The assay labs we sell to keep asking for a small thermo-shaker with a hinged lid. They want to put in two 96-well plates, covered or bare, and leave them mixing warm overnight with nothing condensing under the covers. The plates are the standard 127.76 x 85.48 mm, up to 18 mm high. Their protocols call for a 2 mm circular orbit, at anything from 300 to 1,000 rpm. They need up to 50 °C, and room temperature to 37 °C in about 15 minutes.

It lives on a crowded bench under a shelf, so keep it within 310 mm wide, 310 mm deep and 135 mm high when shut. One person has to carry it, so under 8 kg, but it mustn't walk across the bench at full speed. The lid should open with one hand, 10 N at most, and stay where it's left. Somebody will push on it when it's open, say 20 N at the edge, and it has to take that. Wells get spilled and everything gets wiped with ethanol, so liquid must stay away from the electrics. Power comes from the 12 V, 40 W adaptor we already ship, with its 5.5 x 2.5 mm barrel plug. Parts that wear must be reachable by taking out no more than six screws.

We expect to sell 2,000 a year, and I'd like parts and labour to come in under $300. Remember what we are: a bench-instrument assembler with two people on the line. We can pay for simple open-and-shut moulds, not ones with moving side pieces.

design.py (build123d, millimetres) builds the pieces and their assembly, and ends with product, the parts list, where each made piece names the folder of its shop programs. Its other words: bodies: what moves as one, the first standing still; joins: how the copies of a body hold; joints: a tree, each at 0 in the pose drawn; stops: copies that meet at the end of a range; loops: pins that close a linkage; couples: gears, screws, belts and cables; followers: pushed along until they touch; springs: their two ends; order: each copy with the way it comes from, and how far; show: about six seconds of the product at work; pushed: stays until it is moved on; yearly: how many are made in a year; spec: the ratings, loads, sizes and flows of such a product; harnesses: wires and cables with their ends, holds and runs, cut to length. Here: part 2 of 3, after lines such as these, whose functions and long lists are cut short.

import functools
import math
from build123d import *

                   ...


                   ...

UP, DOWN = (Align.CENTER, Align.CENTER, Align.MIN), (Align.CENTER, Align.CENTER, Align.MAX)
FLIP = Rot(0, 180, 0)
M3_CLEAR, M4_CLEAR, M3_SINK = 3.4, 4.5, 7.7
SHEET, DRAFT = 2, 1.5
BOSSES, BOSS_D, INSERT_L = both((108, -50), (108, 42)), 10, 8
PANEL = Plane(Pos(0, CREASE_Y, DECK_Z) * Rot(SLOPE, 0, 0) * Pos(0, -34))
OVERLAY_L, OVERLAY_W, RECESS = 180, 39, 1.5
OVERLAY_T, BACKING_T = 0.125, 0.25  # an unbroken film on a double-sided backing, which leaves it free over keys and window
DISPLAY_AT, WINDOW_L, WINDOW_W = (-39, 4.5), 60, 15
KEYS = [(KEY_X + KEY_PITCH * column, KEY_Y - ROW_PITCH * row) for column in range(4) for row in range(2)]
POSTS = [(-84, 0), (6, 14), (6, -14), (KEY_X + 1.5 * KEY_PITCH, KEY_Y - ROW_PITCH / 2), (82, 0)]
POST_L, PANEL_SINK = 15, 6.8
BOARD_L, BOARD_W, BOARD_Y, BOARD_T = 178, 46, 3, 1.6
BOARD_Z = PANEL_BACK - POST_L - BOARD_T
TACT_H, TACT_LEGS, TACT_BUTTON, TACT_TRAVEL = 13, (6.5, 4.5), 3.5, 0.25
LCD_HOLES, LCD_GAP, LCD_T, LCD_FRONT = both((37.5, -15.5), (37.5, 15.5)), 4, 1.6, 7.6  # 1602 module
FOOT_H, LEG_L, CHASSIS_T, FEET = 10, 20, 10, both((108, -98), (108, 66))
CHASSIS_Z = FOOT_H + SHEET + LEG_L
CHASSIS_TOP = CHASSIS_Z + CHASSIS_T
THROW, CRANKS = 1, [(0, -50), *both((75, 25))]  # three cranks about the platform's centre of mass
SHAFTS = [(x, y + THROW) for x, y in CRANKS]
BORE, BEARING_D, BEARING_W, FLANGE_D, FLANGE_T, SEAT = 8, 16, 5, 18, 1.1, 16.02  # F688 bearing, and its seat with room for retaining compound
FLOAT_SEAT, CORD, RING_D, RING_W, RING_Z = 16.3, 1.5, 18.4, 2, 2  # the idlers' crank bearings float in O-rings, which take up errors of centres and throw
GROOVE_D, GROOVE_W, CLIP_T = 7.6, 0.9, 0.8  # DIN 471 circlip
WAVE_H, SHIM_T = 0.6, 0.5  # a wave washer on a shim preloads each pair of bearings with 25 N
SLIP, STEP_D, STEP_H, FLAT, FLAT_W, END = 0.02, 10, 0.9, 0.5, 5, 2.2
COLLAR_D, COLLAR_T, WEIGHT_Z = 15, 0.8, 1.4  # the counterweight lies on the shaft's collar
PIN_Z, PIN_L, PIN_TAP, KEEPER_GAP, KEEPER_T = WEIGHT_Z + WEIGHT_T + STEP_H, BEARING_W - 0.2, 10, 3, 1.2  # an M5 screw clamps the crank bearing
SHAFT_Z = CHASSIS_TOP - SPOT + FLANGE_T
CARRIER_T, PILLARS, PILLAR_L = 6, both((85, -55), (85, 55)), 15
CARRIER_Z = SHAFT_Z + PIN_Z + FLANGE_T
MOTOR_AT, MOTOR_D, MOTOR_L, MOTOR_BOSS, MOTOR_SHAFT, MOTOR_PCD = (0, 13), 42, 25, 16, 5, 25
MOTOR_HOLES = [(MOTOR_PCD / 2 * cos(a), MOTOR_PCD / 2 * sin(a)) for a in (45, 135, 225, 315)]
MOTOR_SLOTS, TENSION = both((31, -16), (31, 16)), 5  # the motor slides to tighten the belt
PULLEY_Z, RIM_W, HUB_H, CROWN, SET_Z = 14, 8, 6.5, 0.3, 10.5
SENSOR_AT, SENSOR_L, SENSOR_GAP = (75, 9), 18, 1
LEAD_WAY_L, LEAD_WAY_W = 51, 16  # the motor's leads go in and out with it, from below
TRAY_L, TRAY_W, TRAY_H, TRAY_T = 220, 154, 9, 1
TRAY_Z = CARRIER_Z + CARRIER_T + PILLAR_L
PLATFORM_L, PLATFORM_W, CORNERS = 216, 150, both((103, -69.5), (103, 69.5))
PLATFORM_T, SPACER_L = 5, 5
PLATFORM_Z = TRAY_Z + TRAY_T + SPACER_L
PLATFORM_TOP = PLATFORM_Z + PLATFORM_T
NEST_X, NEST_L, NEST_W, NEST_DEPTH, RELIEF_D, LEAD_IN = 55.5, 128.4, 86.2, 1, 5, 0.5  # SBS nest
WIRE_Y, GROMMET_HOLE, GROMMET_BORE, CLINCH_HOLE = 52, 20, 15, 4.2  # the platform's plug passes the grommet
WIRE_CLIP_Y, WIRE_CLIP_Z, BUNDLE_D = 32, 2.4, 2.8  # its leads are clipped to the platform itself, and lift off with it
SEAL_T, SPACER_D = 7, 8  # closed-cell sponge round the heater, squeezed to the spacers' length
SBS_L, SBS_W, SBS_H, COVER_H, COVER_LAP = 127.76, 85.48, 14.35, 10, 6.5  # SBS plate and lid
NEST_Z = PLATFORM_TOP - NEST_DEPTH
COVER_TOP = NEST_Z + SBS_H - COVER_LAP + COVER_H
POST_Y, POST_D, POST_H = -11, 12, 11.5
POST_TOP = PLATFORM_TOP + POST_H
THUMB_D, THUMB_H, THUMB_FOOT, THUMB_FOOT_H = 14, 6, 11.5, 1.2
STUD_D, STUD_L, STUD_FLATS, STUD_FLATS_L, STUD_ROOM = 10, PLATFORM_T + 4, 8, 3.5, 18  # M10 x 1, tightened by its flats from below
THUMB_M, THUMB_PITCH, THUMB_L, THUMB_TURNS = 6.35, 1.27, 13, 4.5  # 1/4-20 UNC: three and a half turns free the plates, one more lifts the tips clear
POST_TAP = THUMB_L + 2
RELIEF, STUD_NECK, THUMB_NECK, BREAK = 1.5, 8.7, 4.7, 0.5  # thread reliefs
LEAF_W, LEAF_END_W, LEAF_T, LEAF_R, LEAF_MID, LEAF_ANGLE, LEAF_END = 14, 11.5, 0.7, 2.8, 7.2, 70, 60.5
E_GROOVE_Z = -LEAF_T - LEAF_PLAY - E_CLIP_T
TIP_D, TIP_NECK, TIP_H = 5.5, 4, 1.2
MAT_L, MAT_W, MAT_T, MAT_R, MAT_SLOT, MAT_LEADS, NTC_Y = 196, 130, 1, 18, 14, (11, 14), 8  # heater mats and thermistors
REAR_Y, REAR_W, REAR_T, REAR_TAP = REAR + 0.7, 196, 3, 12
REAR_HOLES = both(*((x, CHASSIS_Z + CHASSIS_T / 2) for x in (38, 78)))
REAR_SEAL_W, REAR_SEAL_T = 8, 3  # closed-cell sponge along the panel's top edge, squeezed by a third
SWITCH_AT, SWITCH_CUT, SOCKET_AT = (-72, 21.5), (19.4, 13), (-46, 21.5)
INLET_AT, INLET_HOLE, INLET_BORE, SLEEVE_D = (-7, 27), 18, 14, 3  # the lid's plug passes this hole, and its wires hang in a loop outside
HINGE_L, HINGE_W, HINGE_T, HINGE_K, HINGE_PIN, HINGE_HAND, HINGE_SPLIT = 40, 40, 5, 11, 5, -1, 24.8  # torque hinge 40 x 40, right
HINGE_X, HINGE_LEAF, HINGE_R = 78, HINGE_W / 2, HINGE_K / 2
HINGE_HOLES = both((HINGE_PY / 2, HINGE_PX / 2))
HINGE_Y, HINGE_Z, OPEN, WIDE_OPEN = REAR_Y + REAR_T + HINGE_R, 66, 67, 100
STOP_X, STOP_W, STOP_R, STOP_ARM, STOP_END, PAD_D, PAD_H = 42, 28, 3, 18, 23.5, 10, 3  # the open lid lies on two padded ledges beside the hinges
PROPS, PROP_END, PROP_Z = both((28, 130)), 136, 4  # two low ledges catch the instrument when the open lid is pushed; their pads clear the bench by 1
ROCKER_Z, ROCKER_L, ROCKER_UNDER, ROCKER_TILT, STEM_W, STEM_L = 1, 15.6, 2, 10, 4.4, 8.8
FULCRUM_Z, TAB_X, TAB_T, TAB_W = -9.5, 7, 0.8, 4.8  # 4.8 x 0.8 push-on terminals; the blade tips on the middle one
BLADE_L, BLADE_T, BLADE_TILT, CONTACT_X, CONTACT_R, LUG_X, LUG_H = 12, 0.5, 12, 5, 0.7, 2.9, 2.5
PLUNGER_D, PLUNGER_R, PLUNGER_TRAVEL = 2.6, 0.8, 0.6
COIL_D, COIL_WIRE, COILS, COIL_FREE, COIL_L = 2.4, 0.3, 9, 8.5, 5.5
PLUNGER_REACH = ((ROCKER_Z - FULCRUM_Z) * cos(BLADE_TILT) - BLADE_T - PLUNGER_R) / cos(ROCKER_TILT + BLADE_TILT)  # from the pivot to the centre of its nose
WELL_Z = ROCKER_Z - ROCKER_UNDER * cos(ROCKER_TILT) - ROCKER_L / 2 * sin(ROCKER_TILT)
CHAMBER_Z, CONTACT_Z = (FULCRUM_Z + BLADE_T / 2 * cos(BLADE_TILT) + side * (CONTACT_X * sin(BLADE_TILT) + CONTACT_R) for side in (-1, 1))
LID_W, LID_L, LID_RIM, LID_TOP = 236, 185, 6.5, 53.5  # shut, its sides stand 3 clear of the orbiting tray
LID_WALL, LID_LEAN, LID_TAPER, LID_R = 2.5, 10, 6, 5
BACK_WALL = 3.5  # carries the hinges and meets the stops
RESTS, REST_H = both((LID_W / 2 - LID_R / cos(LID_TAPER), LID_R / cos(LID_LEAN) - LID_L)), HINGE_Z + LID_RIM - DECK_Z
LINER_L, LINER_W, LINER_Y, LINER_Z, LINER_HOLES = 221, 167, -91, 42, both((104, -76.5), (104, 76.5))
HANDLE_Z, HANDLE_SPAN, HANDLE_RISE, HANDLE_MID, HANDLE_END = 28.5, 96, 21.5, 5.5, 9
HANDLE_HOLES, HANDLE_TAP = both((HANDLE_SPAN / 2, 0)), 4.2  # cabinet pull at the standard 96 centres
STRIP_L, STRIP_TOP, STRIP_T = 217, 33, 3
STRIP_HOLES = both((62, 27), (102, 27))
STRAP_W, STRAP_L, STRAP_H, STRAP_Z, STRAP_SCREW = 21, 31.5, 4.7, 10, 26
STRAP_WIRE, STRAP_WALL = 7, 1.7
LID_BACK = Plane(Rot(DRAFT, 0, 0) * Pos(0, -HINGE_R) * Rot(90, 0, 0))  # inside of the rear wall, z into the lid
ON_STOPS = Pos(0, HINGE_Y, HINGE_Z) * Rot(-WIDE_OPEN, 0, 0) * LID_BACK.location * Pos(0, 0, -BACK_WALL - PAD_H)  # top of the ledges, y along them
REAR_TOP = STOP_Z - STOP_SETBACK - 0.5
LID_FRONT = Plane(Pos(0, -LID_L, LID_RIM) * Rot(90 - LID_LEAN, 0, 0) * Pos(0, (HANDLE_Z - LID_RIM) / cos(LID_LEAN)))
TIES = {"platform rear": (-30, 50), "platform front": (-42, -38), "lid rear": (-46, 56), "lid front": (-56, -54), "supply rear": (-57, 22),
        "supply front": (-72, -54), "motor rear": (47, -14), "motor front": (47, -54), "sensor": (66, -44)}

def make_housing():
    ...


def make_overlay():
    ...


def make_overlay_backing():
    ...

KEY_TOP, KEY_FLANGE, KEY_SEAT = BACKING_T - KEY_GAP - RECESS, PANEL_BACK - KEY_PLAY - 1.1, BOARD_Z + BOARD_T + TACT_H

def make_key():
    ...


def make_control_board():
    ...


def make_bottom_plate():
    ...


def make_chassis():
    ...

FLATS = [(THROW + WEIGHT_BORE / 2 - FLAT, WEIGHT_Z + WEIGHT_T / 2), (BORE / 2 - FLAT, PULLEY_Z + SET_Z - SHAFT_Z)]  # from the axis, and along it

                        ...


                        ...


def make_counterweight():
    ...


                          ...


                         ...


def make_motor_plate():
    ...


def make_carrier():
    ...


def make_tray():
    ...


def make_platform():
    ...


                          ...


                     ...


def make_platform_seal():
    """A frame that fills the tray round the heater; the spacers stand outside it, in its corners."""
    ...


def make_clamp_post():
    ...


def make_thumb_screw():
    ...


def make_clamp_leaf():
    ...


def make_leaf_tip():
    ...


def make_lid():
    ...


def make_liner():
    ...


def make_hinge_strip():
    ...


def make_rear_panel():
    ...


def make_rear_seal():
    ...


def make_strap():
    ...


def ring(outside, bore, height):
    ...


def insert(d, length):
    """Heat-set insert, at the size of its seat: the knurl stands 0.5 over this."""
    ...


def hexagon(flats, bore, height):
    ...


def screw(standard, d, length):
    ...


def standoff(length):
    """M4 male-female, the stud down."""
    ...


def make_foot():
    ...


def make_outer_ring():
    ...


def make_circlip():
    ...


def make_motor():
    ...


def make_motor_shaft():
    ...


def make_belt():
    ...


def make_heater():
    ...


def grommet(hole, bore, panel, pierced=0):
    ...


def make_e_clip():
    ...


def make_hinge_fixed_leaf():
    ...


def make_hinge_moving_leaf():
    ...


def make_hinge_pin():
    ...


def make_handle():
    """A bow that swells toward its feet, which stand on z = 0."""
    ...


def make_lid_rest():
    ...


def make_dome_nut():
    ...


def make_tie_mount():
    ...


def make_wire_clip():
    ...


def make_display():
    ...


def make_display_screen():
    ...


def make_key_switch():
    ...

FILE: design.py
def make_switch():
    with BuildPart() as switch:
        Box(21, 15, 2, align=UP)
        Box(18.9, 12.7, 12.5, align=DOWN)
        with BuildSketch(Plane.XZ):
            Polygon((9.4, -0.8), (9.4, -8.1), (10.15, -2.9), align=None)  # snap wedges
            mirror(about=Plane.YZ)
        extrude(amount=2.9, both=True)
        with Locations((0, 0, WELL_Z)):
            Box(16.9, 11.3, 9.2, align=UP, mode=Mode.SUBTRACT)  # the rocker stops on the floor of this well
        with Locations((0, 0, ROCKER_Z)):
            Cylinder(0.65, 12.2, rotation=(90, 0, 0), mode=Mode.SUBTRACT)
        with Locations((0, 0, -12.5), (TAB_X, 0, -12.5)):
            Box(TAB_T, TAB_W, 7.5, align=DOWN)  # both terminals are drawn as one with the body
        with Locations((0, 0, CHAMBER_Z)):
            Box(2 * TAB_X - TAB_T, TAB_W + 1, -CHAMBER_Z, align=UP, mode=Mode.SUBTRACT)
            with GridLocations(0, TAB_W - TAB_T, 1, 2):
                Box(TAB_T, TAB_T, FULCRUM_Z + BLADE_T - CHAMBER_Z, align=UP)  # the middle terminal's ears stand in the blade's notches
        with BuildSketch(Plane.XZ):
            Polygon(*both((TAB_T / 2, CHAMBER_Z)), (0, FULCRUM_Z), align=None)  # its knife edge
        extrude(amount=TAB_W / 2, both=True)
        with Locations((TAB_X, 0, CONTACT_Z)):
            Box(TAB_X - CONTACT_X + CONTACT_R, TAB_W, TAB_T, align=(Align.MAX, Align.CENTER, Align.MIN))  # the outer terminal is bent over the blade's contact
    return switch.part


def make_rocker():
    with BuildPart() as rocker:
        with BuildSketch(Plane.XZ):
            Polygon((0, 1.3), (-ROCKER_L / 2, 2.7), *both((ROCKER_L / 2, -ROCKER_UNDER)), (ROCKER_L / 2, 2.7), align=None)
        extrude(amount=5.5, both=True)
        Cylinder(0.6, 12.1, rotation=(90, 0, 0))
        Box(STEM_W, TAB_W, STEM_L, align=DOWN)
        fillet(rocker.edges().filter_by(Axis.Y).group_by(Axis.Z)[0], 0.4)
        Cylinder(PLUNGER_D / 2 + 0.05, STEM_L, align=DOWN, mode=Mode.SUBTRACT)  # guides spring and plunger
    return rocker.part


def make_rocker_plunger():
    """The spring's seat is at z = 0."""
    with BuildPart() as plunger:
        Cylinder(PLUNGER_D / 2, STEM_L - COIL_L, align=DOWN)
        Cylinder(PLUNGER_R, PLUNGER_REACH - COIL_L, align=DOWN)
        with Locations((0, 0, COIL_L - PLUNGER_REACH)):
            Sphere(PLUNGER_R)
    return plunger.part


def make_contact_blade():
    """A see-saw: the rocker's stem knocks it off its seat by the raised lugs, and the plunger snaps it over and holds it."""
    with BuildPart() as blade:
        with BuildSketch():
            Rectangle(BLADE_L, TAB_W)
            with GridLocations(0, TAB_W - TAB_T, 1, 2):
                Rectangle(TAB_T + 0.3, TAB_T + 0.3, mode=Mode.SUBTRACT)
        extrude(amount=BLADE_T)
        with GridLocations(2 * LUG_X, TAB_W - BLADE_T, 2, 2):
            Box(2 * BLADE_T, BLADE_T, LUG_H, align=UP)
        with Locations((CONTACT_X, 0, BLADE_T / 2)):
            Sphere(CONTACT_R)  # contact rivet
    return blade.part


def make_socket():
    with BuildPart() as socket:
        Cylinder(6, 14, align=DOWN)
        Box(12, 11, 28, mode=Mode.INTERSECT)
        Cylinder(6.9, 2, align=UP)
        add(Pos(0, 0, -8) * ring(6.3, 2.45, 10), mode=Mode.SUBTRACT)  # for a 5.5 x 2.5 barrel plug
        with Locations((0, 0, -14), (0, -4, -14), (0, 4, -14)):
            Box(2.2, 0.4, 4.5, align=DOWN)
    return socket.part


def make_microplate():
    """SBS plate with 96 wells, its long side along y."""
    with BuildPart() as plate:
        with BuildSketch():
            RectangleRounded(SBS_W, SBS_L, 3)
        extrude(amount=2.41)
        with BuildSketch():
            RectangleRounded(81.5, 123.5, 1.5)
        extrude(amount=SBS_H)
        Box(79, 121, SBS_H - 1.2, align=UP, mode=Mode.SUBTRACT)
        with Locations((0, 0, SBS_H)), GridLocations(9, 9, 8, 12):
            Cylinder(4.1, SBS_H - 2.4, align=DOWN)
            Hole(3.4, 10.9)
    return plate.part


def make_plate_cover():
    """SBS lid; its top is at z = 0."""
    with BuildPart() as cover:
        with BuildSketch():
            RectangleRounded(85, 127, 3)
        extrude(amount=-COVER_H)
        with BuildSketch(Plane.XY.offset(-1.2)):
            RectangleRounded(82.3, 124.3, 1.8)
        extrude(amount=-COVER_H, mode=Mode.SUBTRACT)
        with GridLocations(66, 114, 2, 2):
            Box(8, 1, COVER_H - COVER_LAP, align=DOWN)  # ribs that rest on the plate
    return cover.part


# ---------------------------------------------------------------- places
def placed(piece, places): return [place * piece for place in places]


LID = Pos(0, HINGE_Y, HINGE_Z) * Rot(-OPEN, 0, 0)
ON_PANEL, ON_STRIP, ON_FRONT = PANEL.location, LID * LID_BACK.location, LID * LID_FRONT.location
ON_BOARD = ON_PANEL * Pos(0, 0, BOARD_Z + BOARD_T)
ON_DISPLAY = ON_BOARD * Pos(*DISPLAY_AT, LCD_GAP + LCD_T)
UNDER_PLATFORM, ON_LINER = Pos(0, 0, PLATFORM_Z) * FLIP, LID * Pos(0, LINER_Y, LINER_Z + SHEET)
ON_SWITCH, ON_SOCKET, ON_INLET, *ON_REAR = [Pos(x, REAR_Y + REAR_T, z) * Rot(-90, 0, 0) for x, z in (SWITCH_AT, SOCKET_AT, INLET_AT, *REAR_HOLES)]
ON_ROCKER, ON_BLADE = ON_SWITCH * Pos(0, 0, ROCKER_Z) * Rot(0, ROCKER_TILT, 0), ON_SWITCH * Pos(0, 0, FULCRUM_Z) * Rot(0, -BLADE_TILT, 0)
FIXED_LEAVES = [Pos(x, REAR_Y + REAR_T, HINGE_Z) * Rot(-90, 0, 0) for x in (-HINGE_X, HINGE_X)]
MOVING_LEAVES = [ON_STRIP * Pos(x, 0) * FLIP for x in (-HINGE_X, HINGE_X)]
ON_MOTOR = Pos(*MOTOR_AT, CHASSIS_Z)
BEARINGS = [*(p * FLIP for p in at(SHAFTS, SHAFT_Z)), *at(SHAFTS, CHASSIS_Z - FLANGE_T), *at(CRANKS, SHAFT_Z + PIN_Z)]
SET_SCREWS = [Pos(x, y - flat - 5, SHAFT_Z + z) * Rot(90, 0, 0) for (x, y), (flat, z) in (
    *((p, FLATS[0]) for p in SHAFTS), (SHAFTS[0], FLATS[1]), (MOTOR_AT, (MOTOR_SHAFT / 2 - FLAT, FLATS[1][1])))]
SENSOR_TOP, WAVE_Z, KEEPER_Z = SHAFT_Z + WEIGHT_Z - SENSOR_GAP, CHASSIS_Z - FLANGE_T - WAVE_H, SHAFT_Z + PIN_Z + BEARING_W + KEEPER_GAP

if __name__ == "__main__":
    assembly = Compound(children=[
        Location() * make_housing(),  # Housing-1
        *placed(insert(4, INSERT_L), [p * FLIP for p in at(BOSSES, CHASSIS_TOP)]),  # Housing insert
        *placed(screw("ISO4762", 4, 16), [p * FLIP for p in at(BOSSES, CHASSIS_Z)]),  # Housing screw
        ON_PANEL * Pos(0, 0, -RECESS) * make_overlay_backing(),  # Overlay backing-1
        ON_PANEL * Pos(0, 0, BACKING_T - RECESS) * make_overlay(),  # Overlay-1
        *placed(make_key(), [ON_PANEL * Pos(p) for p in KEYS[:6]]),  # Arrow key
        *placed(make_key(), [ON_PANEL * Pos(p) for p in KEYS[6:]]),  # Run key
        *placed(make_key_switch(), [ON_BOARD * Pos(p) for p in KEYS]),  # Key switch
        *placed(Cylinder(TACT_BUTTON / 2, TACT_H - 1.5 - TACT_TRAVEL, align=DOWN), [ON_BOARD * p for p in at(KEYS, TACT_H)]),  # Key button
        ON_PANEL * Pos(0, 0, BOARD_Z) * make_control_board(),  # Control board-1
        *placed(hexagon(5.5, 3, POST_L), [ON_BOARD * Pos(p) for p in POSTS]),  # Board standoff
        *placed(screw("ISO10642", 3, 8), [ON_PANEL * p for p in at(POSTS, -RECESS - 0.05)]),  # Panel screw
        *placed(screw("ISO7045", 3, 6), [ON_PANEL * p * FLIP for p in at(POSTS, BOARD_Z)]),  # Board screw
        ON_DISPLAY * make_display(),  # Display-1
        ON_DISPLAY * make_display_screen(),  # Display screen-1
        *placed(ring(4, 2.2, LCD_GAP), [ON_DISPLAY * p for p in at(LCD_HOLES, -LCD_T - LCD_GAP)]),  # Display spacer
        *placed(screw("ISO7045", 2, 10), [ON_DISPLAY * Pos(p) for p in LCD_HOLES]),  # Display screw
        *placed(hexagon(4, 2, 1.6), [ON_DISPLAY * p * FLIP for p in at(LCD_HOLES, -LCD_T - LCD_GAP - BOARD_T)]),  # Display nut
        Pos(0, 0, CHASSIS_Z) * make_chassis(),  # Chassis-1
        *placed(standoff(LEG_L), [p * FLIP for p in at(FEET, CHASSIS_Z)]),  # Leg
        Pos(0, 0, FOOT_H) * make_bottom_plate(),  # Bottom plate-1
        *placed(make_foot(), at(FEET, 0)),  # Foot
        *placed(screw("ISO7045", 4, 12), [p * FLIP for p in at(FEET, FOOT_H - 2.8)]),  # Foot screw
        *placed(make_tie_mount(), at(TIES.values(), CHASSIS_Z)),  # Tie mount
        *placed(make_outer_ring(), BEARINGS),  # Bearing outer ring
        *placed(ring(10.4, BORE, BEARING_W), BEARINGS),  # Bearing inner ring
        Pos(*SHAFTS[0], SHAFT_Z) * make_drive_shaft(),  # Drive shaft-1
        *placed(make_idler_shaft(), at(SHAFTS[1:], SHAFT_Z)),  # Idler shaft
        *placed(ring(14, 8.2, WAVE_H), at(SHAFTS, WAVE_Z)),  # Wave washer
        *placed(ring(14, BORE, SHIM_T), at(SHAFTS, WAVE_Z - SHIM_T)),  # Shim
        *placed(make_circlip(), at(SHAFTS, WAVE_Z - SHIM_T - CLIP_T)),  # Circlip
        *placed(Torus((BEARING_D + CORD) / 2, CORD / 2), at(CRANKS[1:], CARRIER_Z + RING_Z)),  # O-ring
        *placed(ring(10, 5.3, KEEPER_GAP), at(CRANKS, KEEPER_Z - KEEPER_GAP)),  # Crank spacer
        *placed(ring(20, 5.3, KEEPER_T), at(CRANKS, KEEPER_Z)),  # Keeper washer
        *placed(screw("ISO7380", 5, 12), at(CRANKS, KEEPER_Z + KEEPER_T)),  # Crank screw
        *placed(make_counterweight(), at(SHAFTS, SHAFT_Z + WEIGHT_Z)),  # Counterweight
        *placed(screw("ISO4026", 4, 5), SET_SCREWS),  # Set screw
        Pos(*SHAFTS[0], PULLEY_Z) * make_driven_pulley(),  # Driven pulley-1
        Pos(*MOTOR_AT, PULLEY_Z) * make_motor_pulley(),  # Motor pulley-1
        Pos(*SHAFTS[0], PULLEY_Z + RIM_W / 2) * make_belt(),  # Belt-1
        ON_MOTOR * make_motor(),  # Motor-1
        ON_MOTOR * make_motor_shaft(),  # Motor shaft-1
        ON_MOTOR * make_motor_plate(),  # Motor plate-1
        *placed(screw("ISO7045", 3, 6), [ON_MOTOR * p * FLIP for p in at(MOTOR_HOLES, -SHEET)]),  # Motor screw
        *placed(screw("ISO7380", 4, 10), [ON_MOTOR * p * FLIP for p in at(MOTOR_SLOTS, -SHEET)]),  # Motor plate screw
        Pos(*SENSOR_AT, SENSOR_TOP) * Cylinder(4, SENSOR_L, align=DOWN),  # Speed sensor-1
        Pos(*SENSOR_AT, CHASSIS_Z) * FLIP * hexagon(13, 8, 4),  # Sensor nut-1
        Pos(0, 0, CARRIER_Z) * make_carrier(),  # Carrier-1
        *placed(standoff(PILLAR_L), at(PILLARS, CARRIER_Z + CARRIER_T)),  # Pillar
        Pos(0, 0, TRAY_Z) * make_tray(),  # Tray-1
        *placed(screw("ISO7380", 4, 8), at(PILLARS, TRAY_Z + TRAY_T)),  # Tray screw
        *placed(ring(CLINCH_HOLE, 3, SPACER_L), at(CORNERS, TRAY_Z)),  # Tray standoff
        Pos(0, WIRE_Y, TRAY_Z) * grommet(GROMMET_HOLE, GROMMET_BORE, TRAY_T),  # Grommet-1
        Pos(0, 0, TRAY_Z + TRAY_T) * make_platform_seal(),  # Platform seal-1
        *placed(ring(SPACER_D, 4.3, SPACER_L), at(CORNERS, TRAY_Z + TRAY_T)),  # Thermal spacer
        Pos(0, 0, PLATFORM_TOP) * make_platform(),  # Platform-1
        *placed(screw("ISO10642", 3, 10), at(CORNERS, PLATFORM_TOP - (M3_SINK - 6.7) / 2)),  # Platform screw
        UNDER_PLATFORM * make_heater(),  # Platform heater-1
        UNDER_PLATFORM * Pos(0, 0, MAT_T) * make_platform_foam(),  # Platform foam-1
        *placed(Box(4, 8, 3, align=UP), [p * Pos(0, NTC_Y) for p in (UNDER_PLATFORM, ON_LINER)]),  # Thermistor
        UNDER_PLATFORM * Pos(0, WIRE_CLIP_Y) * make_wire_clip(),  # Wire clip-1
        Pos(0, POST_Y, PLATFORM_TOP) * make_clamp_post(),  # Clamp post-1
        Pos(0, POST_Y, POST_TOP) * make_clamp_leaf(),  # Clamp leaf-1
        *placed(make_leaf_tip(), at(both((NEST_X, POST_Y)), COVER_TOP)),  # Leaf tip
        Pos(0, POST_Y, POST_TOP + LEAF_T) * make_thumb_screw(),  # Thumb screw-1
        Pos(0, POST_Y, POST_TOP + LEAF_T + E_GROOVE_Z) * make_e_clip(),  # Leaf clip-1
        *placed(make_microplate(), at(both((NEST_X, 0)), NEST_Z)),  # Microplate
        *placed(make_plate_cover(), at(both((NEST_X, 0)), COVER_TOP)),  # Plate cover
        Location() * make_rear_panel(),  # Rear panel-1
        Pos(0, REAR_Y, REAR_TOP - REAR_SEAL_W / 2) * Rot(90, 0, 0) * make_rear_seal(),  # Rear seal-1
        ON_INLET * Pos(0, 0, -REAR_T) * grommet(INLET_HOLE, INLET_BORE, REAR_T, SLEEVE_D),  # Rear grommet-1
        *placed(Cylinder(PAD_D / 2, PAD_H, align=DOWN), [*(ON_STOPS * Pos(p) * FLIP for p in both((STOP_X, STOP_ARM))), *at(PROPS, PROP_Z)]),  # Stop pad
        *placed(screw("ISO7380", 4, 10), ON_REAR),  # Rear screw
        ON_SWITCH * make_switch(),  # Power switch-1
        ON_ROCKER * make_rocker(),  # Rocker-1
        ON_ROCKER * Pos(0, 0, -COIL_L) * ring(COIL_D, COIL_D - 2 * COIL_WIRE, COIL_L),  # Rocker spring-1
        ON_ROCKER * Pos(0, 0, -COIL_L) * make_rocker_plunger(),  # Rocker plunger-1
        ON_BLADE * make_contact_blade(),  # Contact blade-1
        ON_SOCKET * make_socket(),  # Supply socket-1
        ON_SOCKET * Pos(0, 0, -REAR_T - 4.3) * hexagon(14, 12, 4.3),  # Socket nut-1
        LID * make_lid(),  # Lid-1
        *placed(make_lid_rest(), [LID * p for p in at(RESTS, LID_RIM)]),  # Lid rest
        ON_FRONT * make_handle(),  # Handle-1
        *placed(screw("ISO7045", 3, 6), [ON_FRONT * p * FLIP for p in at(HANDLE_HOLES, -LID_WALL)]),  # Handle screw
        ON_LINER * Pos(0, 0, -SHEET) * make_liner(),  # Liner-1
        *placed(insert(3, 4), [ON_LINER * Pos(p) * FLIP for p in LINER_HOLES]),  # Liner insert
        *placed(screw("ISO7045", 3, 6), [ON_LINER * p * FLIP for p in at(LINER_HOLES, -SHEET)]),  # Liner screw
        ON_LINER * make_heater(),  # Lid heater-1
        ON_LINER * Pos(0, 0, MAT_T) * make_lid_foam(),  # Lid foam-1
        ON_STRIP * make_hinge_strip(),  # Hinge strip-1
        *placed(ring(7, 3.2, 0.5), [ON_STRIP * p for p in at(STRIP_HOLES, -BACK_WALL - 0.5)]),  # Strip washer
        *placed(Cylinder(1.5, 10, align=UP), [ON_STRIP * p * FLIP for p in at(STRIP_HOLES, STRIP_T)]),  # Strip stud
        *placed(make_dome_nut(), [ON_STRIP * p * FLIP for p in at(STRIP_HOLES, -BACK_WALL - 0.5)]),  # Strip nut
        ON_STRIP * Pos(0, STRAP_SCREW) * ring(CLINCH_HOLE, 3, 7),  # Strap standoff-1
        ON_STRIP * Pos(0, 0, STRIP_T) * make_strap(),  # Cable strap-1
        ON_STRIP * Pos(0, STRAP_SCREW, STRIP_T + STRAP_H) * screw("ISO7045", 3, 5),  # Strap screw-1
        *placed(make_hinge_fixed_leaf(), [p * Rot(0, 0, 90) for p in FIXED_LEAVES]),  # Hinge fixed leaf
        *placed(make_hinge_pin(), [p * Rot(0, 0, 90) for p in FIXED_LEAVES]),  # Hinge pin
        *placed(make_hinge_moving_leaf(), [p * Rot(0, 0, -90) for p in MOVING_LEAVES]),  # Hinge moving leaf
        *placed(screw("ISO10642", 4, 8), [leaf * p for leaf in MOVING_LEAVES + FIXED_LEAVES for p in at(HINGE_HOLES, HINGE_T + 0.2)]),  # Hinge screw
    ])


# ---------------------------------------------------------------- product
def copies(name, first, last=None):
    """Name-1 to Name-first, or Name-first to Name-last."""
    return [f"{name}-{k}" for k in (range(first, last + 1) if last else range(1, first + 1))]


def made(folder, material, finish, **more): return {"folder": folder, "material": material, "finish": finish, **more}
def bought(name, material, finish, grams, **more): return {"bought": name, "material": material, "finish": finish, "grams": grams, **more}
def thread(male, d, pitch, start, end): return {"male": male, "d": d, "pitch": pitch, "from": list(start), "to": list(end)}
def tapped(d, pitch, places, z, depth): return [thread(False, d, pitch, (x, y, z), (x, y, z - depth)) for x, y in places]
def point(place, x=0, y=0, z=0): return [round(v, 3) for v in (place * Pos(x, y, z)).position]
def way(place, x=0, y=0, z=1): return [round(v, 5) for v in (place * Pos(x, y, z)).position - place.position]
def put(*names, come=(0, 0, 1), travel=30): return {"put": list(names), "from": list(come), "travel": travel}
def group(name, *steps): return {"group": name, "steps": list(steps)}
def joined(names, others, how): return [[a, b, how] for a, b in zip(names, others * len(names) if len(others) == 1 else others)]


GREY, BLACK, ALUMINIUM, STEEL, S235 = "#d5dadd plastic", "#17151c paint", "aluminium 6061-T6", "steel DC01", "mild steel S235"
BEARING, TACT = "flanged ball bearing F688ZZ, 8 x 16 x 5", "tactile switch 6 x 6, 13 high, 1.6 N"
LCD, MOTOR = "LCD module 1602 with pin header, 80 x 36, 5 V", "brushless motor 42 x 25 with driver, 12 V 6 W, 3000 rpm, shaft 5"
SWITCH, SOCKET = "snap-in rocker switch 21 x 15, 1-pole, 6 A, 3 N", "panel socket M12 for barrel plug 5.5 x 2.5, 24 V 5 A"
HINGE = "torque hinge 40 x 40, right, 0.5 N m, for M4"
STUD = thread(True, 4, 0.7, (0, 0, 0), (0, 0, -8))

PIECES = {
    "Housing": made("housing", "ABS", GREY),
    "Overlay": made("overlay", "PET", "clear", flexible=True),
    "Overlay backing": made("overlay_backing", "PET", "#6f92dc plastic"),
    "Arrow key": made("key", "ABS", "#868b94 plastic"),
    "Run key": made("key", "ABS", "#e9e88c plastic"),
    "Control board": made("control_board", "FR4", "green plastic"),
    "Chassis": made("chassis", S235, "zinc steel", threads=tapped(8, 1, [SENSOR_AT], CHASSIS_T, CHASSIS_T)),
    "Bottom plate": made("bottom_plate", STEEL, "zinc steel"),
    "Drive shaft": made("drive_shaft", "stainless steel 303", "stainless steel"),
    "Idler shaft": made("idler_shaft", "stainless steel 303", "stainless steel"),
    "Counterweight": made("counterweight", S235, "zinc steel"),
    "Driven pulley": made("driven_pulley", ALUMINIUM, "aluminium"),
    "Motor pulley": made("motor_pulley", ALUMINIUM, "aluminium"),
    "Motor plate": made("motor_plate", STEEL, "zinc steel"),
    "Carrier": made("carrier", ALUMINIUM, "aluminium"),
    "Tray": made("tray", STEEL, BLACK),
    "Platform": made("platform", ALUMINIUM, "black anodised", threads=tapped(STUD_D, 1, [(0, POST_Y)], 0, PLATFORM_T)),
    "Platform foam": made("platform_foam", "foam", "dark grey foam"),
    "Platform seal": made("platform_seal", "foam", "black foam"),
    "Clamp post": made("clamp_post", "stainless steel 303", "stainless steel", threads=[
        thread(True, STUD_D, 1, (0, 0, -RELIEF), (0, 0, -STUD_L)), *tapped(THUMB_M, THUMB_PITCH, [(0, 0)], POST_H, POST_TAP)]),
    "Clamp leaf": made("clamp_leaf", "stainless spring steel 301", "stainless steel", flexible=True),
    "Leaf tip": made("leaf_tip", "silicone", "white rubber"),
    "Thumb screw": made("thumb_screw", "stainless steel 303", "stainless steel", threads=[thread(True, THUMB_M, THUMB_PITCH, (0, 0, E_GROOVE_Z - RELIEF), (0, 0, -THUMB_L))]),
    "Rear panel": made("rear_panel", S235, BLACK),
    "Rear seal": made("rear_seal", "foam", "black foam"),
    "Lid": made("lid", "ABS", GREY),
    "Liner": made("liner", "aluminium 5052-H32", "black anodised"),
    "Lid foam": made("lid_foam", "foam", "dark grey foam"),
    "Hinge strip": made("hinge_strip", S235, BLACK),
    "Cable strap": made("cable_strap", "ABS", "#17151c plastic"),
    **{name: {"bought": standard} for name, standard in {
        "Housing insert": "INSERT M4x8", "Housing screw": "ISO4762 M4x16", "Panel screw": "ISO10642 M3x8", "Board screw": "ISO7045 M3x6",
        "Display screw": "ISO7045 M2x10", "Display nut": "ISO4032 M2", "Foot screw": "ISO7045 M4x12", "Set screw": "ISO4026 M4x5",
        "Motor screw": "ISO7045 M3x6", "Motor plate screw": "ISO7380 M4x10", "Sensor nut": "ISO4035 M8x1", "Tray screw": "ISO7380 M4x8",
        "Tray standoff": "STANDOFF M3x5", "Rear screw": "ISO7380 M4x10", "Handle screw": "ISO7045 M3x6", "Liner insert": "INSERT M3x4",
        "Liner screw": "ISO7045 M3x6", "Strip washer": "ISO7089 M3", "Strip nut": "DIN1587 M3", "Strap standoff": "STANDOFF M3x7", "Strap screw": "ISO7045 M3x5",
        "Crank screw": "ISO7380 M5x12", "O-ring": "ORING 16x1.5", "Stop pad": "FOOT 10x3"}.items()},
    "Platform screw": {"bought": "ISO10642 M3x10", "finish": "blackened steel"},
    "Hinge screw": {"bought": "ISO10642 M4x8", "finish": "blackened steel"},
    "Leaf clip": {"bought": "DIN6799 4", "finish": "stainless steel"},
    "Strip stud": {"bought": "STUD M3x10", "finish": BLACK},  # pressed in before the strip is coated
    "Hinge fixed leaf": bought(HINGE, "zinc die-cast", BLACK, 32.5),
    "Hinge pin": bought(HINGE, "stainless steel 303", "stainless steel", 6),
    "Hinge moving leaf": bought(HINGE, "zinc die-cast", BLACK, 26.6),
    "Handle": bought("cabinet bow handle, 96 centres, tapped M3, chromed zinc", "zinc", "chrome", 27, threads=tapped(3, 0.5, HANDLE_HOLES, 0, -HANDLE_TAP)),
    "Lid rest": bought("push-in rubber bumper, head 10 x 1.5, ribbed stem for a 4 mm hole", "rubber EPDM", "#e4e7e8 rubber", 0.2),
    "Key switch": bought(TACT, "PA6", "black plastic", 0.3),
    "Key button": bought(TACT, "PA6", "black plastic", 0.1),
    "Board standoff": bought("brass standoff M3 x 15, tapped through", "brass", "brass", 2.6,
                             threads=tapped(3, 0.5, [(0, 0)], POST_L, POST_L)),
    "Display": bought(LCD, "FR4", "#30343a plastic", 16.8),
    "Display screen": bought(LCD, "glass", "#dfe6f5 plastic, lit", 15.2),
    "Display spacer": bought("round spacer M2 x 4, bore 2.2, outside 4, nylon", "PA6", "white plastic", 0.05),
    "Leg": bought("brass standoff M4 x 20 with stud", "brass", "brass", 7.2, threads=[STUD, *tapped(4, 0.7, [(0, 0)], LEG_L, 8)]),
    "Pillar": bought("brass standoff M4 x 15 with stud", "brass", "brass", 5.4, threads=[STUD, *tapped(4, 0.7, [(0, 0)], PILLAR_L, 8)]),
    "Foot": bought("screw-on rubber foot 20 x 10 with steel washer, M4", "rubber", "black rubber", 2.8),
    "Tie mount": bought("self-adhesive cable tie mount 12.5 x 12.5", "PA6", "white plastic", 0.3),
    "Wire clip": bought("self-adhesive aluminium cable clip 12 x 10, for a 3 mm bundle", "aluminium", "aluminium", 0.3),
    "Bearing outer ring": bought(BEARING, "bearing steel 100Cr6", "steel", 2.8),
    "Bearing inner ring": bought(BEARING, "bearing steel 100Cr6", "steel", 1.2),
    "Circlip": bought("shaft circlip DIN 471 8 x 0.8, groove 7.6 x 0.9", "spring steel", "blackened steel", 0.24, flexible=True),
    "Wave washer": bought("wave spring washer 8 x 14 x 0.15, for 8 mm shaft, 25 N", "spring steel", "steel", 0.12, flexible=True),  # drawn flat at its working height
    "Shim": bought("shim ring 8 x 14 x 0.5, steel, DIN 988", "steel", "steel", 0.4),
    "Crank spacer": bought("round spacer M5 x 3, bore 5.3, outside 10, steel", "steel", "zinc steel", 1.3),
    "Keeper washer": bought("large or penny washer M5, 20 x 1.2, zinc steel", "steel", "zinc steel", 2.8),
    "Belt": bought("endless elastic flat belt, 235 long, 6 x 0.6", "rubber", "black rubber", 1.2),  # drawn as fitted, stretched by 8%
    "Motor": bought(MOTOR, "steel", "zinc steel", 135, threads=tapped(3, 0.5, MOTOR_HOLES, 0, -5)),
    "Motor shaft": bought(MOTOR, "steel", "steel", 3.7),
    "Speed sensor": bought("inductive proximity sensor M8 x 1 x 18, NPN open collector, 12 V, range 2", "stainless steel 303", "stainless steel", 8,
                           threads=[thread(True, 8, 1, (0, 0, 0), (0, 0, -SENSOR_L))]),
    "Grommet": bought("rubber grommet for a 20 mm hole, 20 x 15, 1 mm panel", "rubber", "black rubber", 1.8, flexible=True),
    "Rear grommet": bought("rubber grommet, blind, for an 18 mm hole, 18 x 14, 3 mm panel", "rubber", "black rubber", 1.9, flexible=True),
    "Thermal spacer": bought("round spacer M4 x 5, bore 4.3, outside 8, glass-filled nylon", "PA6-GF30", "black plastic", 0.3),
    "Platform heater": bought("self-adhesive silicone heater mat 196 x 130, 12 V 20 W, with thermal fuse 84 C", "silicone", "#b5482f rubber", 35),
    "Lid heater": bought("self-adhesive silicone heater mat 196 x 130, 12 V 12 W, with thermal fuse 84 C", "silicone", "#b5482f rubber", 35),
    "Thermistor": bought("NTC thermistor 10k, surface probe 4 x 8 x 3, with leads", "epoxy", "black plastic", 0.4),
    "Power switch": bought(SWITCH, "PA6", "black plastic", 3.2),
    "Rocker": bought(SWITCH, "PA6", "black plastic", 0.8),
    "Rocker spring": bought(SWITCH, "spring steel", "steel", 0.04, wire=COIL_WIRE, outer=COIL_D, active_coils=COILS, free_length=COIL_FREE, fitted_length=COIL_L),
    "Rocker plunger": bought(SWITCH, "acetal (POM)", "white plastic", 0.03),
    "Contact blade": bought(SWITCH, "brass", "brass", 0.27),
    "Supply socket": bought(SOCKET, "brass", "nickel", 6, threads=[thread(True, 12, 1, (0, 0, -14), (0, 0, 0))]),  # for an external 12 V supply
    "Socket nut": bought(SOCKET, "brass", "nickel", 1.5, threads=tapped(12, 1, [(0, 0)], 4.3, 4.3)),
    "Microplate": bought("SBS microplate, 96 wells, flat bottom", "PS", "clear", 45, prop=True),
    "Plate cover": bought("SBS microplate lid", "PS", "clear", 19, prop=True),
}

SHAFT_BODIES, SHAFT_COPIES, SIDES = ["drive shaft", "left idler", "right idler"], ["Drive shaft-1", *copies("Idler shaft", 2)], ["left", "right"]
KEY_COPIES = copies("Arrow key", 6) + copies("Run key", 2)
OUTER, INNER = copies("Bearing outer ring", 9), copies("Bearing inner ring", 9)
ON_SHAFTS = ["Wave washer", "Shim", "Circlip", "Counterweight", "Set screw", "Crank spacer", "Keeper washer", "Crank screw"]
BODIES = {
    "frame": ["Chassis-1"],
    **{body: [SHAFT_COPIES[k], *INNER[k::3], *(f"{name}-{k + 1}" for name in ON_SHAFTS)] for k, body in enumerate(SHAFT_BODIES)},
    "motor": ["Motor shaft-1", "Motor pulley-1", "Set screw-5"],
    "platform": ["Carrier-1", *OUTER[6:], *copies("O-ring", 2), "Tray-1", "Grommet-1", "Platform-1", "Platform heater-1", "Platform foam-1", "Thermistor-1", "Clamp post-1", "Platform seal-1", "Wire clip-1",
                 *(copy for name in ("Pillar", "Tray screw", "Tray standoff", "Thermal spacer", "Platform screw") for copy in copies(name, 4))],
    "thumb screw": ["Thumb screw-1", "Leaf clip-1"],
    "leaf": ["Clamp leaf-1", *copies("Leaf tip", 2)],
    **{f"{side} plate": [f"Microplate-{k}", f"Plate cover-{k}"] for k, side in enumerate(SIDES, 1)},
    "lid": ["Lid-1", "Handle-1", "Liner-1", "Lid heater-1", "Lid foam-1", "Thermistor-2", "Hinge strip-1", "Cable strap-1", "Strap standoff-1", "Strap screw-1", *copies("Lid rest", 2), *copies("Handle screw", 2),
            *(copy for name in ("Liner insert", "Liner screw", "Strip stud", "Strip washer", "Strip nut") for copy in copies(name, 4)),
            *copies("Hinge moving leaf", 2), *copies("Hinge screw", 4)],
    **{f"key {k}": [key, f"Key button-{k}"] for k, key in enumerate(KEY_COPIES, 1)},
    "rocker": ["Rocker-1", "Rocker spring-1"],
    "plunger": ["Rocker plunger-1"],
    "blade": ["Contact blade-1"],
}
BODIES["drive shaft"] += ["Driven pulley-1", "Set screw-4"]

ABOVE, BELOW, FRONT, BEHIND, LEFT, RIGHT = (0, 0, 1), (0, 0, -1), (0, -1, 0), (0, 1, 0), (-1, 0, 0), (1, 0, 0)
PANEL_OUT, PANEL_IN, LID_IN, STRIP_IN, STRIP_OUT = way(ON_PANEL), way(ON_PANEL, z=-1), way(LID, z=-1), way(ON_STRIP), way(ON_STRIP, z=-1)
SLACK = 360 * THUMB_TURNS

JOINTS = [
    *({"name": body, "type": "hinge", "on": "frame", "moves": body, "at": [*p, SHAFT_Z], "axis": ABOVE} for body, p in zip(SHAFT_BODIES, SHAFTS)),
    {"name": "orbit", "type": "hinge", "on": "drive shaft", "moves": "platform", "at": [*CRANKS[0], CARRIER_Z], "axis": ABOVE},
    {"name": "motor", "type": "hinge", "on": "frame", "moves": "motor", "at": [*MOTOR_AT, CHASSIS_Z], "axis": ABOVE},
    {"name": "lid", "type": "hinge", "on": "frame", "moves": "lid", "at": [0, HINGE_Y, HINGE_Z], "axis": LEFT, "range": [-OPEN, WIDE_OPEN - OPEN],
     "holds_by": ["Hinge fixed leaf-1", "Hinge moving leaf-1"]},  # 1 N m of drag, 0.64 at the least when worn, against 0.47 of weight
    {"name": "clamp", "type": "screw", "on": "platform", "moves": "thumb screw", "at": [0, POST_Y, POST_TOP], "axis": ABOVE, "pitch": THUMB_PITCH,
     "range": [0, 360 * THUMB_L / THUMB_PITCH], "comes_out": True},
    {"name": "leaf", "type": "hinge", "on": "thumb screw", "moves": "leaf", "at": [0, POST_Y, POST_TOP], "axis": ABOVE,
     "after": {"clamp": SLACK}, "holds_by": ["Thumb screw-1", "Clamp leaf-1"]},  # its arms unbend by 4.5 as the screw lifts it by 5.7; they are drawn as loaded
    *({"name": f"{side} plate", "type": "slide", "on": "platform", "moves": f"{side} plate", "at": [x, 0, NEST_Z], "axis": ABOVE, "range": [0, 200], "loose": True,
       "after": {"lid": WIDE_OPEN - OPEN, "clamp": SLACK, "leaf": 90}} for side, x in zip(SIDES, (-NEST_X, NEST_X))),
    *({"name": f"key {k}", "type": "slide", "on": "frame", "moves": f"key {k}", "at": point(ON_PANEL, *p), "axis": PANEL_IN, "range": [0, TACT_TRAVEL]} for k, p in enumerate(KEYS, 1)),
    {"name": "rocker", "type": "hinge", "on": "frame", "moves": "rocker", "at": point(ON_ROCKER), "axis": way(ON_SWITCH, 0, 1, 0), "range": [-2 * ROCKER_TILT, 0],
     "holds_by": ["Rocker plunger-1", "Contact blade-1"]},  # 0 is on
    {"name": "plunger", "type": "slide", "on": "rocker", "moves": "plunger", "at": point(ON_ROCKER, z=-COIL_L), "axis": way(ON_ROCKER), "range": [0, PLUNGER_TRAVEL]},
    {"name": "blade", "type": "hinge", "on": "frame", "moves": "blade", "at": point(ON_BLADE), "axis": way(ON_SWITCH, 0, 1, 0), "range": [0, 2 * BLADE_TILT]},
]

JOINS = [
    *joined(copies("Housing insert", 4), ["Housing-1"], "press"), *joined(copies("Liner insert", 4), ["Lid-1"], "press"),  # knurled, and set hot
    *joined(["Overlay-1", "Overlay backing-1"], ["Overlay backing-1", "Housing-1"], "glue"), *joined(copies("Tie mount", len(TIES)), ["Chassis-1"], "glue"),
    *joined(["Display-1", *copies("Key switch", 8)], ["Control board-1"], "solder"), *joined(KEY_COPIES, copies("Key button", 8), "glue"),
    *joined(OUTER[:7], ["Chassis-1"] * 6 + ["Carrier-1"], "glue"),  # retaining compound
    *joined([*copies("Circlip", 3), "Leaf clip-1"], [*SHAFT_COPIES, "Thumb screw-1"], "snap"), *joined(copies("Tray standoff", 4), ["Tray-1"], "press"),
    *joined([*copies("Strip stud", 4), "Strap standoff-1"], ["Hinge strip-1"], "press"),
    *joined(["Platform heater-1", "Thermistor-1", "Wire clip-1"], ["Platform-1"], "glue"), *joined(["Lid heater-1", "Thermistor-2"], ["Liner-1"], "glue"),
    *joined(["Platform foam-1", "Lid foam-1"], ["Platform heater-1", "Lid heater-1"], "glue"),  # silicone adhesive
    *joined(copies("Lid rest", 2), ["Lid-1"], "press"), *joined(["Rear seal-1", *copies("Stop pad", 4)], ["Rear panel-1"], "glue"), ["Platform seal-1", "Tray-1", "glue"],
    # removable thread lock on platform and drive
    ["Clamp post-1", "Platform-1", "glue"], *joined(copies("Pillar", 4), ["Carrier-1"], "glue"), *joined(copies("Tray screw", 4), copies("Pillar", 4), "glue"),
    *joined(copies("Platform screw", 4), copies("Tray standoff", 4), "glue"), *joined(copies("Set screw", 5), [*copies("Counterweight", 3), "Driven pulley-1", "Motor pulley-1"], "glue"),
    *joined(copies("Motor screw", 4), ["Motor-1"], "glue"), *joined(copies("Crank screw", 3), SHAFT_COPIES, "glue"),
    ["Grommet-1", "Tray-1", "snap"], *joined(["Power switch-1", "Rear grommet-1"], ["Rear panel-1"], "snap"), *joined(copies("Leaf tip", 2), ["Clamp leaf-1"], "snap"),
    *joined(copies("Plate cover", 2), copies("Microplate", 2), "rests"),
]

ORDER = [
    put("Chassis-1"), put(*OUTER[:3], *INNER[:3]), put(*OUTER[3:6], *INNER[3:6], come=BELOW), put(*SHAFT_COPIES, travel=40),
    *(put(*copies(name, 3), come=BELOW) for name in ("Wave washer", "Shim", "Circlip")), put(*copies("Counterweight", 3)), put(*copies("Set screw", 3), come=FRONT, travel=8),
    put("Speed sensor-1", come=BELOW), put("Sensor nut-1", come=BELOW), put(*copies("Tie mount", len(TIES)), come=BELOW),
    group("motor", put("Motor-1", "Motor shaft-1"), put("Motor plate-1", come=BELOW), put(*copies("Motor screw", 4), come=BELOW),
          put("Motor pulley-1", come=BELOW), put("Set screw-5", come=FRONT)),
    put("@motor", come=BELOW, travel=50), put(*copies("Motor plate screw", 4), come=BELOW),
    put("Driven pulley-1", come=BELOW), put("Set screw-4", come=FRONT), {"put": ["Belt-1"], "in_place": "wound"},  # the endless belt is stretched and rolled on
    group("carrier", put("Carrier-1"), put(*copies("O-ring", 2), come=BELOW), put(*OUTER[6:], *INNER[6:], come=BELOW), put(*copies("Pillar", 4))),
    put("@carrier"), *(put(*copies(name, 3)) for name in ("Crank spacer", "Keeper washer", "Crank screw")), put(*copies("Leg", 4), come=BELOW),
    group("board", put("Control board-1"), put(*copies("Key switch", 8), *copies("Key button", 8), come=PANEL_OUT), put(*KEY_COPIES, come=PANEL_OUT),
          put(*copies("Display spacer", 4), come=PANEL_OUT), put("Display-1", "Display screen-1", come=PANEL_OUT),
          put(*copies("Display screw", 4), come=PANEL_OUT), put(*copies("Display nut", 4), come=PANEL_IN),
          put(*copies("Board standoff", 5), come=PANEL_OUT), put(*copies("Board screw", 5), come=PANEL_IN)),
    group("housing", put("Housing-1"), put(*copies("Housing insert", 4), come=BELOW), put("@board", come=PANEL_IN, travel=80),
          put(*copies("Panel screw", 5), come=PANEL_OUT), put("Overlay backing-1", come=PANEL_OUT), put("Overlay-1", come=PANEL_OUT)),
    put("@housing", travel=80), put(*copies("Housing screw", 4), come=BELOW),
    group("rear", put("Rear panel-1"), put("Power switch-1", "Rocker-1", "Rocker spring-1", "Rocker plunger-1", "Contact blade-1", come=BEHIND), put("Supply socket-1", come=BEHIND), put("Socket nut-1", come=FRONT),
          put("Rear seal-1", come=FRONT), put(*copies("Stop pad", 2), come=way(ON_STOPS)), put(*copies("Stop pad", 3, 4), come=BELOW)),
    put("@rear", come=BEHIND), put(*copies("Rear screw", 4), come=BEHIND),
    group("tray", put("Tray-1"), put(*copies("Tray standoff", 4), come=BELOW), put("Grommet-1"), put("Platform seal-1")),
    put("@tray"), put(*copies("Tray screw", 4)), put(*copies("Thermal spacer", 4)),
    group("platform", put("Platform-1"), put("Clamp post-1"), put("Platform heater-1", come=BELOW), put("Thermistor-1", "Wire clip-1", come=BELOW), put("Platform foam-1", come=BELOW)),
    put("@platform"), put(*copies("Platform screw", 4)),
    group("liner", put("Liner-1"), put("Lid heater-1", come=way(LID)), put("Thermistor-2", come=way(LID)), put("Lid foam-1", come=way(LID))),
    group("strip", put("Hinge strip-1"), put(*copies("Strip stud", 4), come=STRIP_IN), put("Strap standoff-1", come=STRIP_OUT)),
    group("lid", put("Lid-1"), put(*copies("Liner insert", 4), come=LID_IN, travel=50), put("Handle-1", come=way(ON_FRONT)), put(*copies("Handle screw", 2), come=way(ON_FRONT, z=-1), travel=12),
          put("@liner", come=LID_IN, travel=60), put(*copies("Liner screw", 4), come=LID_IN, travel=50), put(*copies("Lid rest", 2), come=LID_IN),
          {"put": ["@strip"], "path": [[8 * v for v in STRIP_IN], [50 * v for v in LID_IN]]}, put(*copies("Strip washer", 4), come=STRIP_OUT), put(*copies("Strip nut", 4), come=STRIP_OUT),
          put("Cable strap-1", come=STRIP_IN, travel=10), put("Strap screw-1", come=STRIP_IN, travel=10),
          put(*copies("Hinge fixed leaf", 2), *copies("Hinge pin", 2), *copies("Hinge moving leaf", 2), come=STRIP_OUT), put(*copies("Hinge screw", 4), come=STRIP_OUT, travel=10)),
    put("@lid", come=(0, 0.6, 0.8), travel=60), put(*copies("Hinge screw", 5, 8), come=BEHIND),
    put("Rear grommet-1", come=BEHIND),  # it comes on the lid's wires, and follows their plug into the hole
    put("Bottom plate-1", come=BELOW), put(*copies("Foot", 4), come=BELOW), put(*copies("Foot screw", 4), come=BELOW),
    put(*copies("Microplate", 2), travel=20), put(*copies("Plate cover", 2), travel=12),
    group("clamp", put("Clamp leaf-1"), put(*copies("Leaf tip", 2)), put("Thumb screw-1"), put("Leaf clip-1", come=FRONT)), put("@clamp", travel=15),
]


def lead(on, place, out, row, pitch): return {"on": on, "by": "lead", "at": place, "out": out, "row": row, "pitch": pitch}
def socket(reference, **more): return {"board": "Control board-1", "ref": reference, **more}
def tie(name, **more): return {"tie": f"Tie mount-{list(TIES).index(name) + 1}", "at": [*TIES[name], CHASSIS_Z - 5.6], "along": BEHIND, **more}


def heated(name, after, place, sensor, ref, pins, size, amps, lengths, holds, runs):
    """The leads of a heater mat and its thermistor. They are held on their own plate and go in with it, plug first; then they are tied under the chassis."""
    back, across, net = way(place, 0, 1, 0), way(place, 1, 0, 0), "LID" if name == "Lid" else "PLATE"
    return {"name": name, "after": sensor,
            "ends": {"board": socket(ref, after=after), "mat": lead(f"{name} heater-1", point(place, *MAT_LEADS, 2.5), back, across, 2),
                     "ntc": lead(sensor, point(place, 0, NTC_Y + 4, 1.8), back, across, 1.5)},
            "holds": {"rear": tie(f"{name.lower()} rear", after=after), "front": tie(f"{name.lower()} front", after=after), **holds},
            "runs": [["mat", lengths[0], "fork"], ["ntc", lengths[1], "fork"], *runs],
            "wires": [["+12V", "mat.1", "board.1", f"{size} red silicone", amps], [f"{net}_HEAT", "mat.2", "board.2", f"{size} black silicone", amps],
                      [f"{net}_NTC", "ntc.1", f"board.{pins - 1}", "AWG28 white PTFE"], ["GND", "ntc.2", f"board.{pins}", "AWG28 blue PTFE"]]}


IN_STRAP = [point(ON_STRIP, STRAP_WIRE, STRAP_Z + z, STRIP_T + (STRAP_H - STRAP_WALL) / 2) for z in (STRAP_L + 2, STRAP_L / 2, 0)]
HARNESSES = [
    {"name": "Supply", "after": "Rear screw-4",
     "ends": {"board": socket("J1"), "jack": {"on": "Supply socket-1", "by": "solder", "at": point(ON_SOCKET, 0, -2, -18), "out": FRONT, "row": ABOVE, "pitch": 4},
              "switch": {"on": "Power switch-1", "by": "spade 4.8", "at": point(ON_SWITCH, 3.5, 0, -13), "out": FRONT, "row": RIGHT, "pitch": 7}},
     "holds": {"fork": {"at": [-57, 40, 24], "along": BEHIND}, "rear": tie("supply rear"), "front": tie("supply front")},
     "runs": [["jack", 35, "fork", 19, "rear", 80, "front", 45, "board"], ["switch", 29, "fork"]],
     "wires": [["JACK", "jack.1", "switch.2", "AWG20 red", 3.3], ["VIN", "switch.1", "board.1", "AWG20 red", 3.3], ["GND", "jack.2", "board.2", "AWG20 black", 3.3]]},
    {"name": "Motor", "after": "Motor plate screw-4",
     "ends": {"board": socket("J4", after="Housing screw-4"), "motor": lead("Motor-1", point(ON_MOTOR, MOTOR_D / 2, 0, 17), RIGHT, BEHIND, 1.5)},
     "holds": {"rear": tie("motor rear"), "front": tie("motor front")},
     "runs": [{"via": ["motor", 64, point(ON_MOTOR, LEAD_WAY_L - 7, 0, 2), "rear"], "cover": "sleeve"}, ["rear", 43, "front", 41, "board"]],
     "wires": [["+12V", "motor.1", "board.3", "AWG26 red", 0.5], ["GND", "motor.2", "board.1", "AWG26 black", 0.5], ["SPEED_OUT", "motor.3", "board.2", "AWG26 white"]]},
    {"name": "Sensor", "after": "Housing screw-4",
     "ends": {"board": socket("J5"), "sensor": lead("Speed sensor-1", [*SENSOR_AT, SENSOR_TOP - SENSOR_L], BELOW, RIGHT, 1.2)},
     "holds": {"tie": tie("sensor")},
     "runs": [["sensor", 62, "tie", 55, "board"]],
     "wires": [["+12V", "sensor.1", "board.3", "AWG28 brown", 0.01], ["GND", "sensor.2", "board.1", "AWG28 blue", 0.01], ["TACHO", "sensor.3", "board.2", "AWG28 black"]]},
    heated("Platform", "Platform screw-4", UNDER_PLATFORM, "Thermistor-1", "J3", 4, "AWG24", 1.7, (23, 21),
           {"fork": {"by": "Wire clip-1", "at": point(UNDER_PLATFORM, 0, WIRE_CLIP_Y, WIRE_CLIP_Z), "along": BEHIND}},
           [["fork", 107, [0, WIRE_Y + 2, TRAY_Z], [-4, WIRE_Y + 10, CHASSIS_TOP], [-16, WIRE_Y + 12, 25], "rear", 91, "front", 66, "board"]]),
    heated("Lid", "Hinge screw-8", ON_LINER, "Thermistor-2", "J2", 5, "AWG26", 1, (26, 27),
           {"fork": {"by": "tape", "on": "Liner-1", "at": point(ON_LINER, 3, 38, 1.7), "along": way(ON_LINER, 0, 1, 0)},
            "strap": {"by": "Cable strap-1", "at": IN_STRAP[1], "along": way(ON_STRIP, 0, 1, 0), "after": "Strap screw-1"}},
           [["fork", 63, point(ON_LINER, STRAP_WIRE, LINER_W / 2 - 6, 4), IN_STRAP[0], "strap"], ["rear", 113, "front", 50, "board"],
            {"via": ["strap", 146, IN_STRAP[2], [STRAP_WIRE, HINGE_Y, HINGE_Z - 2], point(ON_INLET, 4, -14, 15), point(ON_INLET, z=2), point(ON_INLET, z=-6), "rear"], "cover": "sleeve"}]),
]


def act(name, joint, grip, place, by, curve):
    return {"act": name, "joint": joint, "from": curve[0][0], "to": curve[-1][0], "grip": grip, "at": place, "hold": "Housing-1", "by": by, "curve": curve, "source": "worked"}


GRIP, KNOB = point(ON_FRONT, z=HANDLE_RISE), [THUMB_D / 2, POST_Y, POST_TOP + LEAF_T + (THUMB_FOOT_H + THUMB_H) / 2]
ARM = [NEST_X - 10, POST_Y, COVER_TOP + TIP_H + LEAF_T / 2]
HINGE_DRAG, CLAMP_DRAG = [["Hinge fixed leaf-1", "Hinge moving leaf-1"], "the bought hinges' own friction"], [["Thumb screw-1", "Clamp leaf-1"], "Clamp leaf-1"]
ACTS = [
    act("switch on", "rocker", "Rocker-1", point(ON_SWITCH, 6.2, 0, 2.3), ["Rocker spring-1", ["Rocker plunger-1", "Contact blade-1"]], [[-2 * ROCKER_TILT, 2.9], [-13, 2.2], [-8, -0.5], [0, -1.1]]),
    act("open lid", "lid", "Handle-1", GRIP, HINGE_DRAG, [[-OPEN, 7.2], [0, 4.7], [WIDE_OPEN - OPEN, 3.4]]),
    act("slacken clamp", "clamp", "Thumb screw-1", KNOB, CLAMP_DRAG, [[0, 200], [15, 23], [SLACK - 360, 2], [SLACK, 2]]),
    act("swing leaf aside", "leaf", "Clamp leaf-1", ARM, [["Clamp leaf-1", "Leaf clip-1"]], [[0, 0.01], [90, 0.01]]),
    act("plate in nest", "right plate", "Microplate-2", [NEST_X, 0, NEST_Z + 5], [["Microplate-2", "Platform-1"]], [[200, -0.6], [1, -0.6], [0, 1]]),
    act("swing leaf back", "leaf", "Clamp leaf-1", ARM, [["Clamp leaf-1", "Leaf clip-1"]], [[90, 0.01], [0, 0.01]]),
    act("tighten clamp", "clamp", "Thumb screw-1", KNOB, CLAMP_DRAG, [[SLACK, 2], [SLACK - 360, 2], [15, 23], [0, 300]]),
    act("shut lid", "lid", "Handle-1", GRIP, HINGE_DRAG, [[WIDE_OPEN - OPEN, 6.4], [0, 5], [-OPEN, 2.6]]),
    act("key press", "key 8", "Run key-2", point(ON_PANEL, *KEYS[7], KEY_TOP), ["the switch's own dome", "the stretch of the film"], [[0, 0.2], [0.15, 3.5], [0.22, 2.8], [TACT_TRAVEL, 4]]),
]
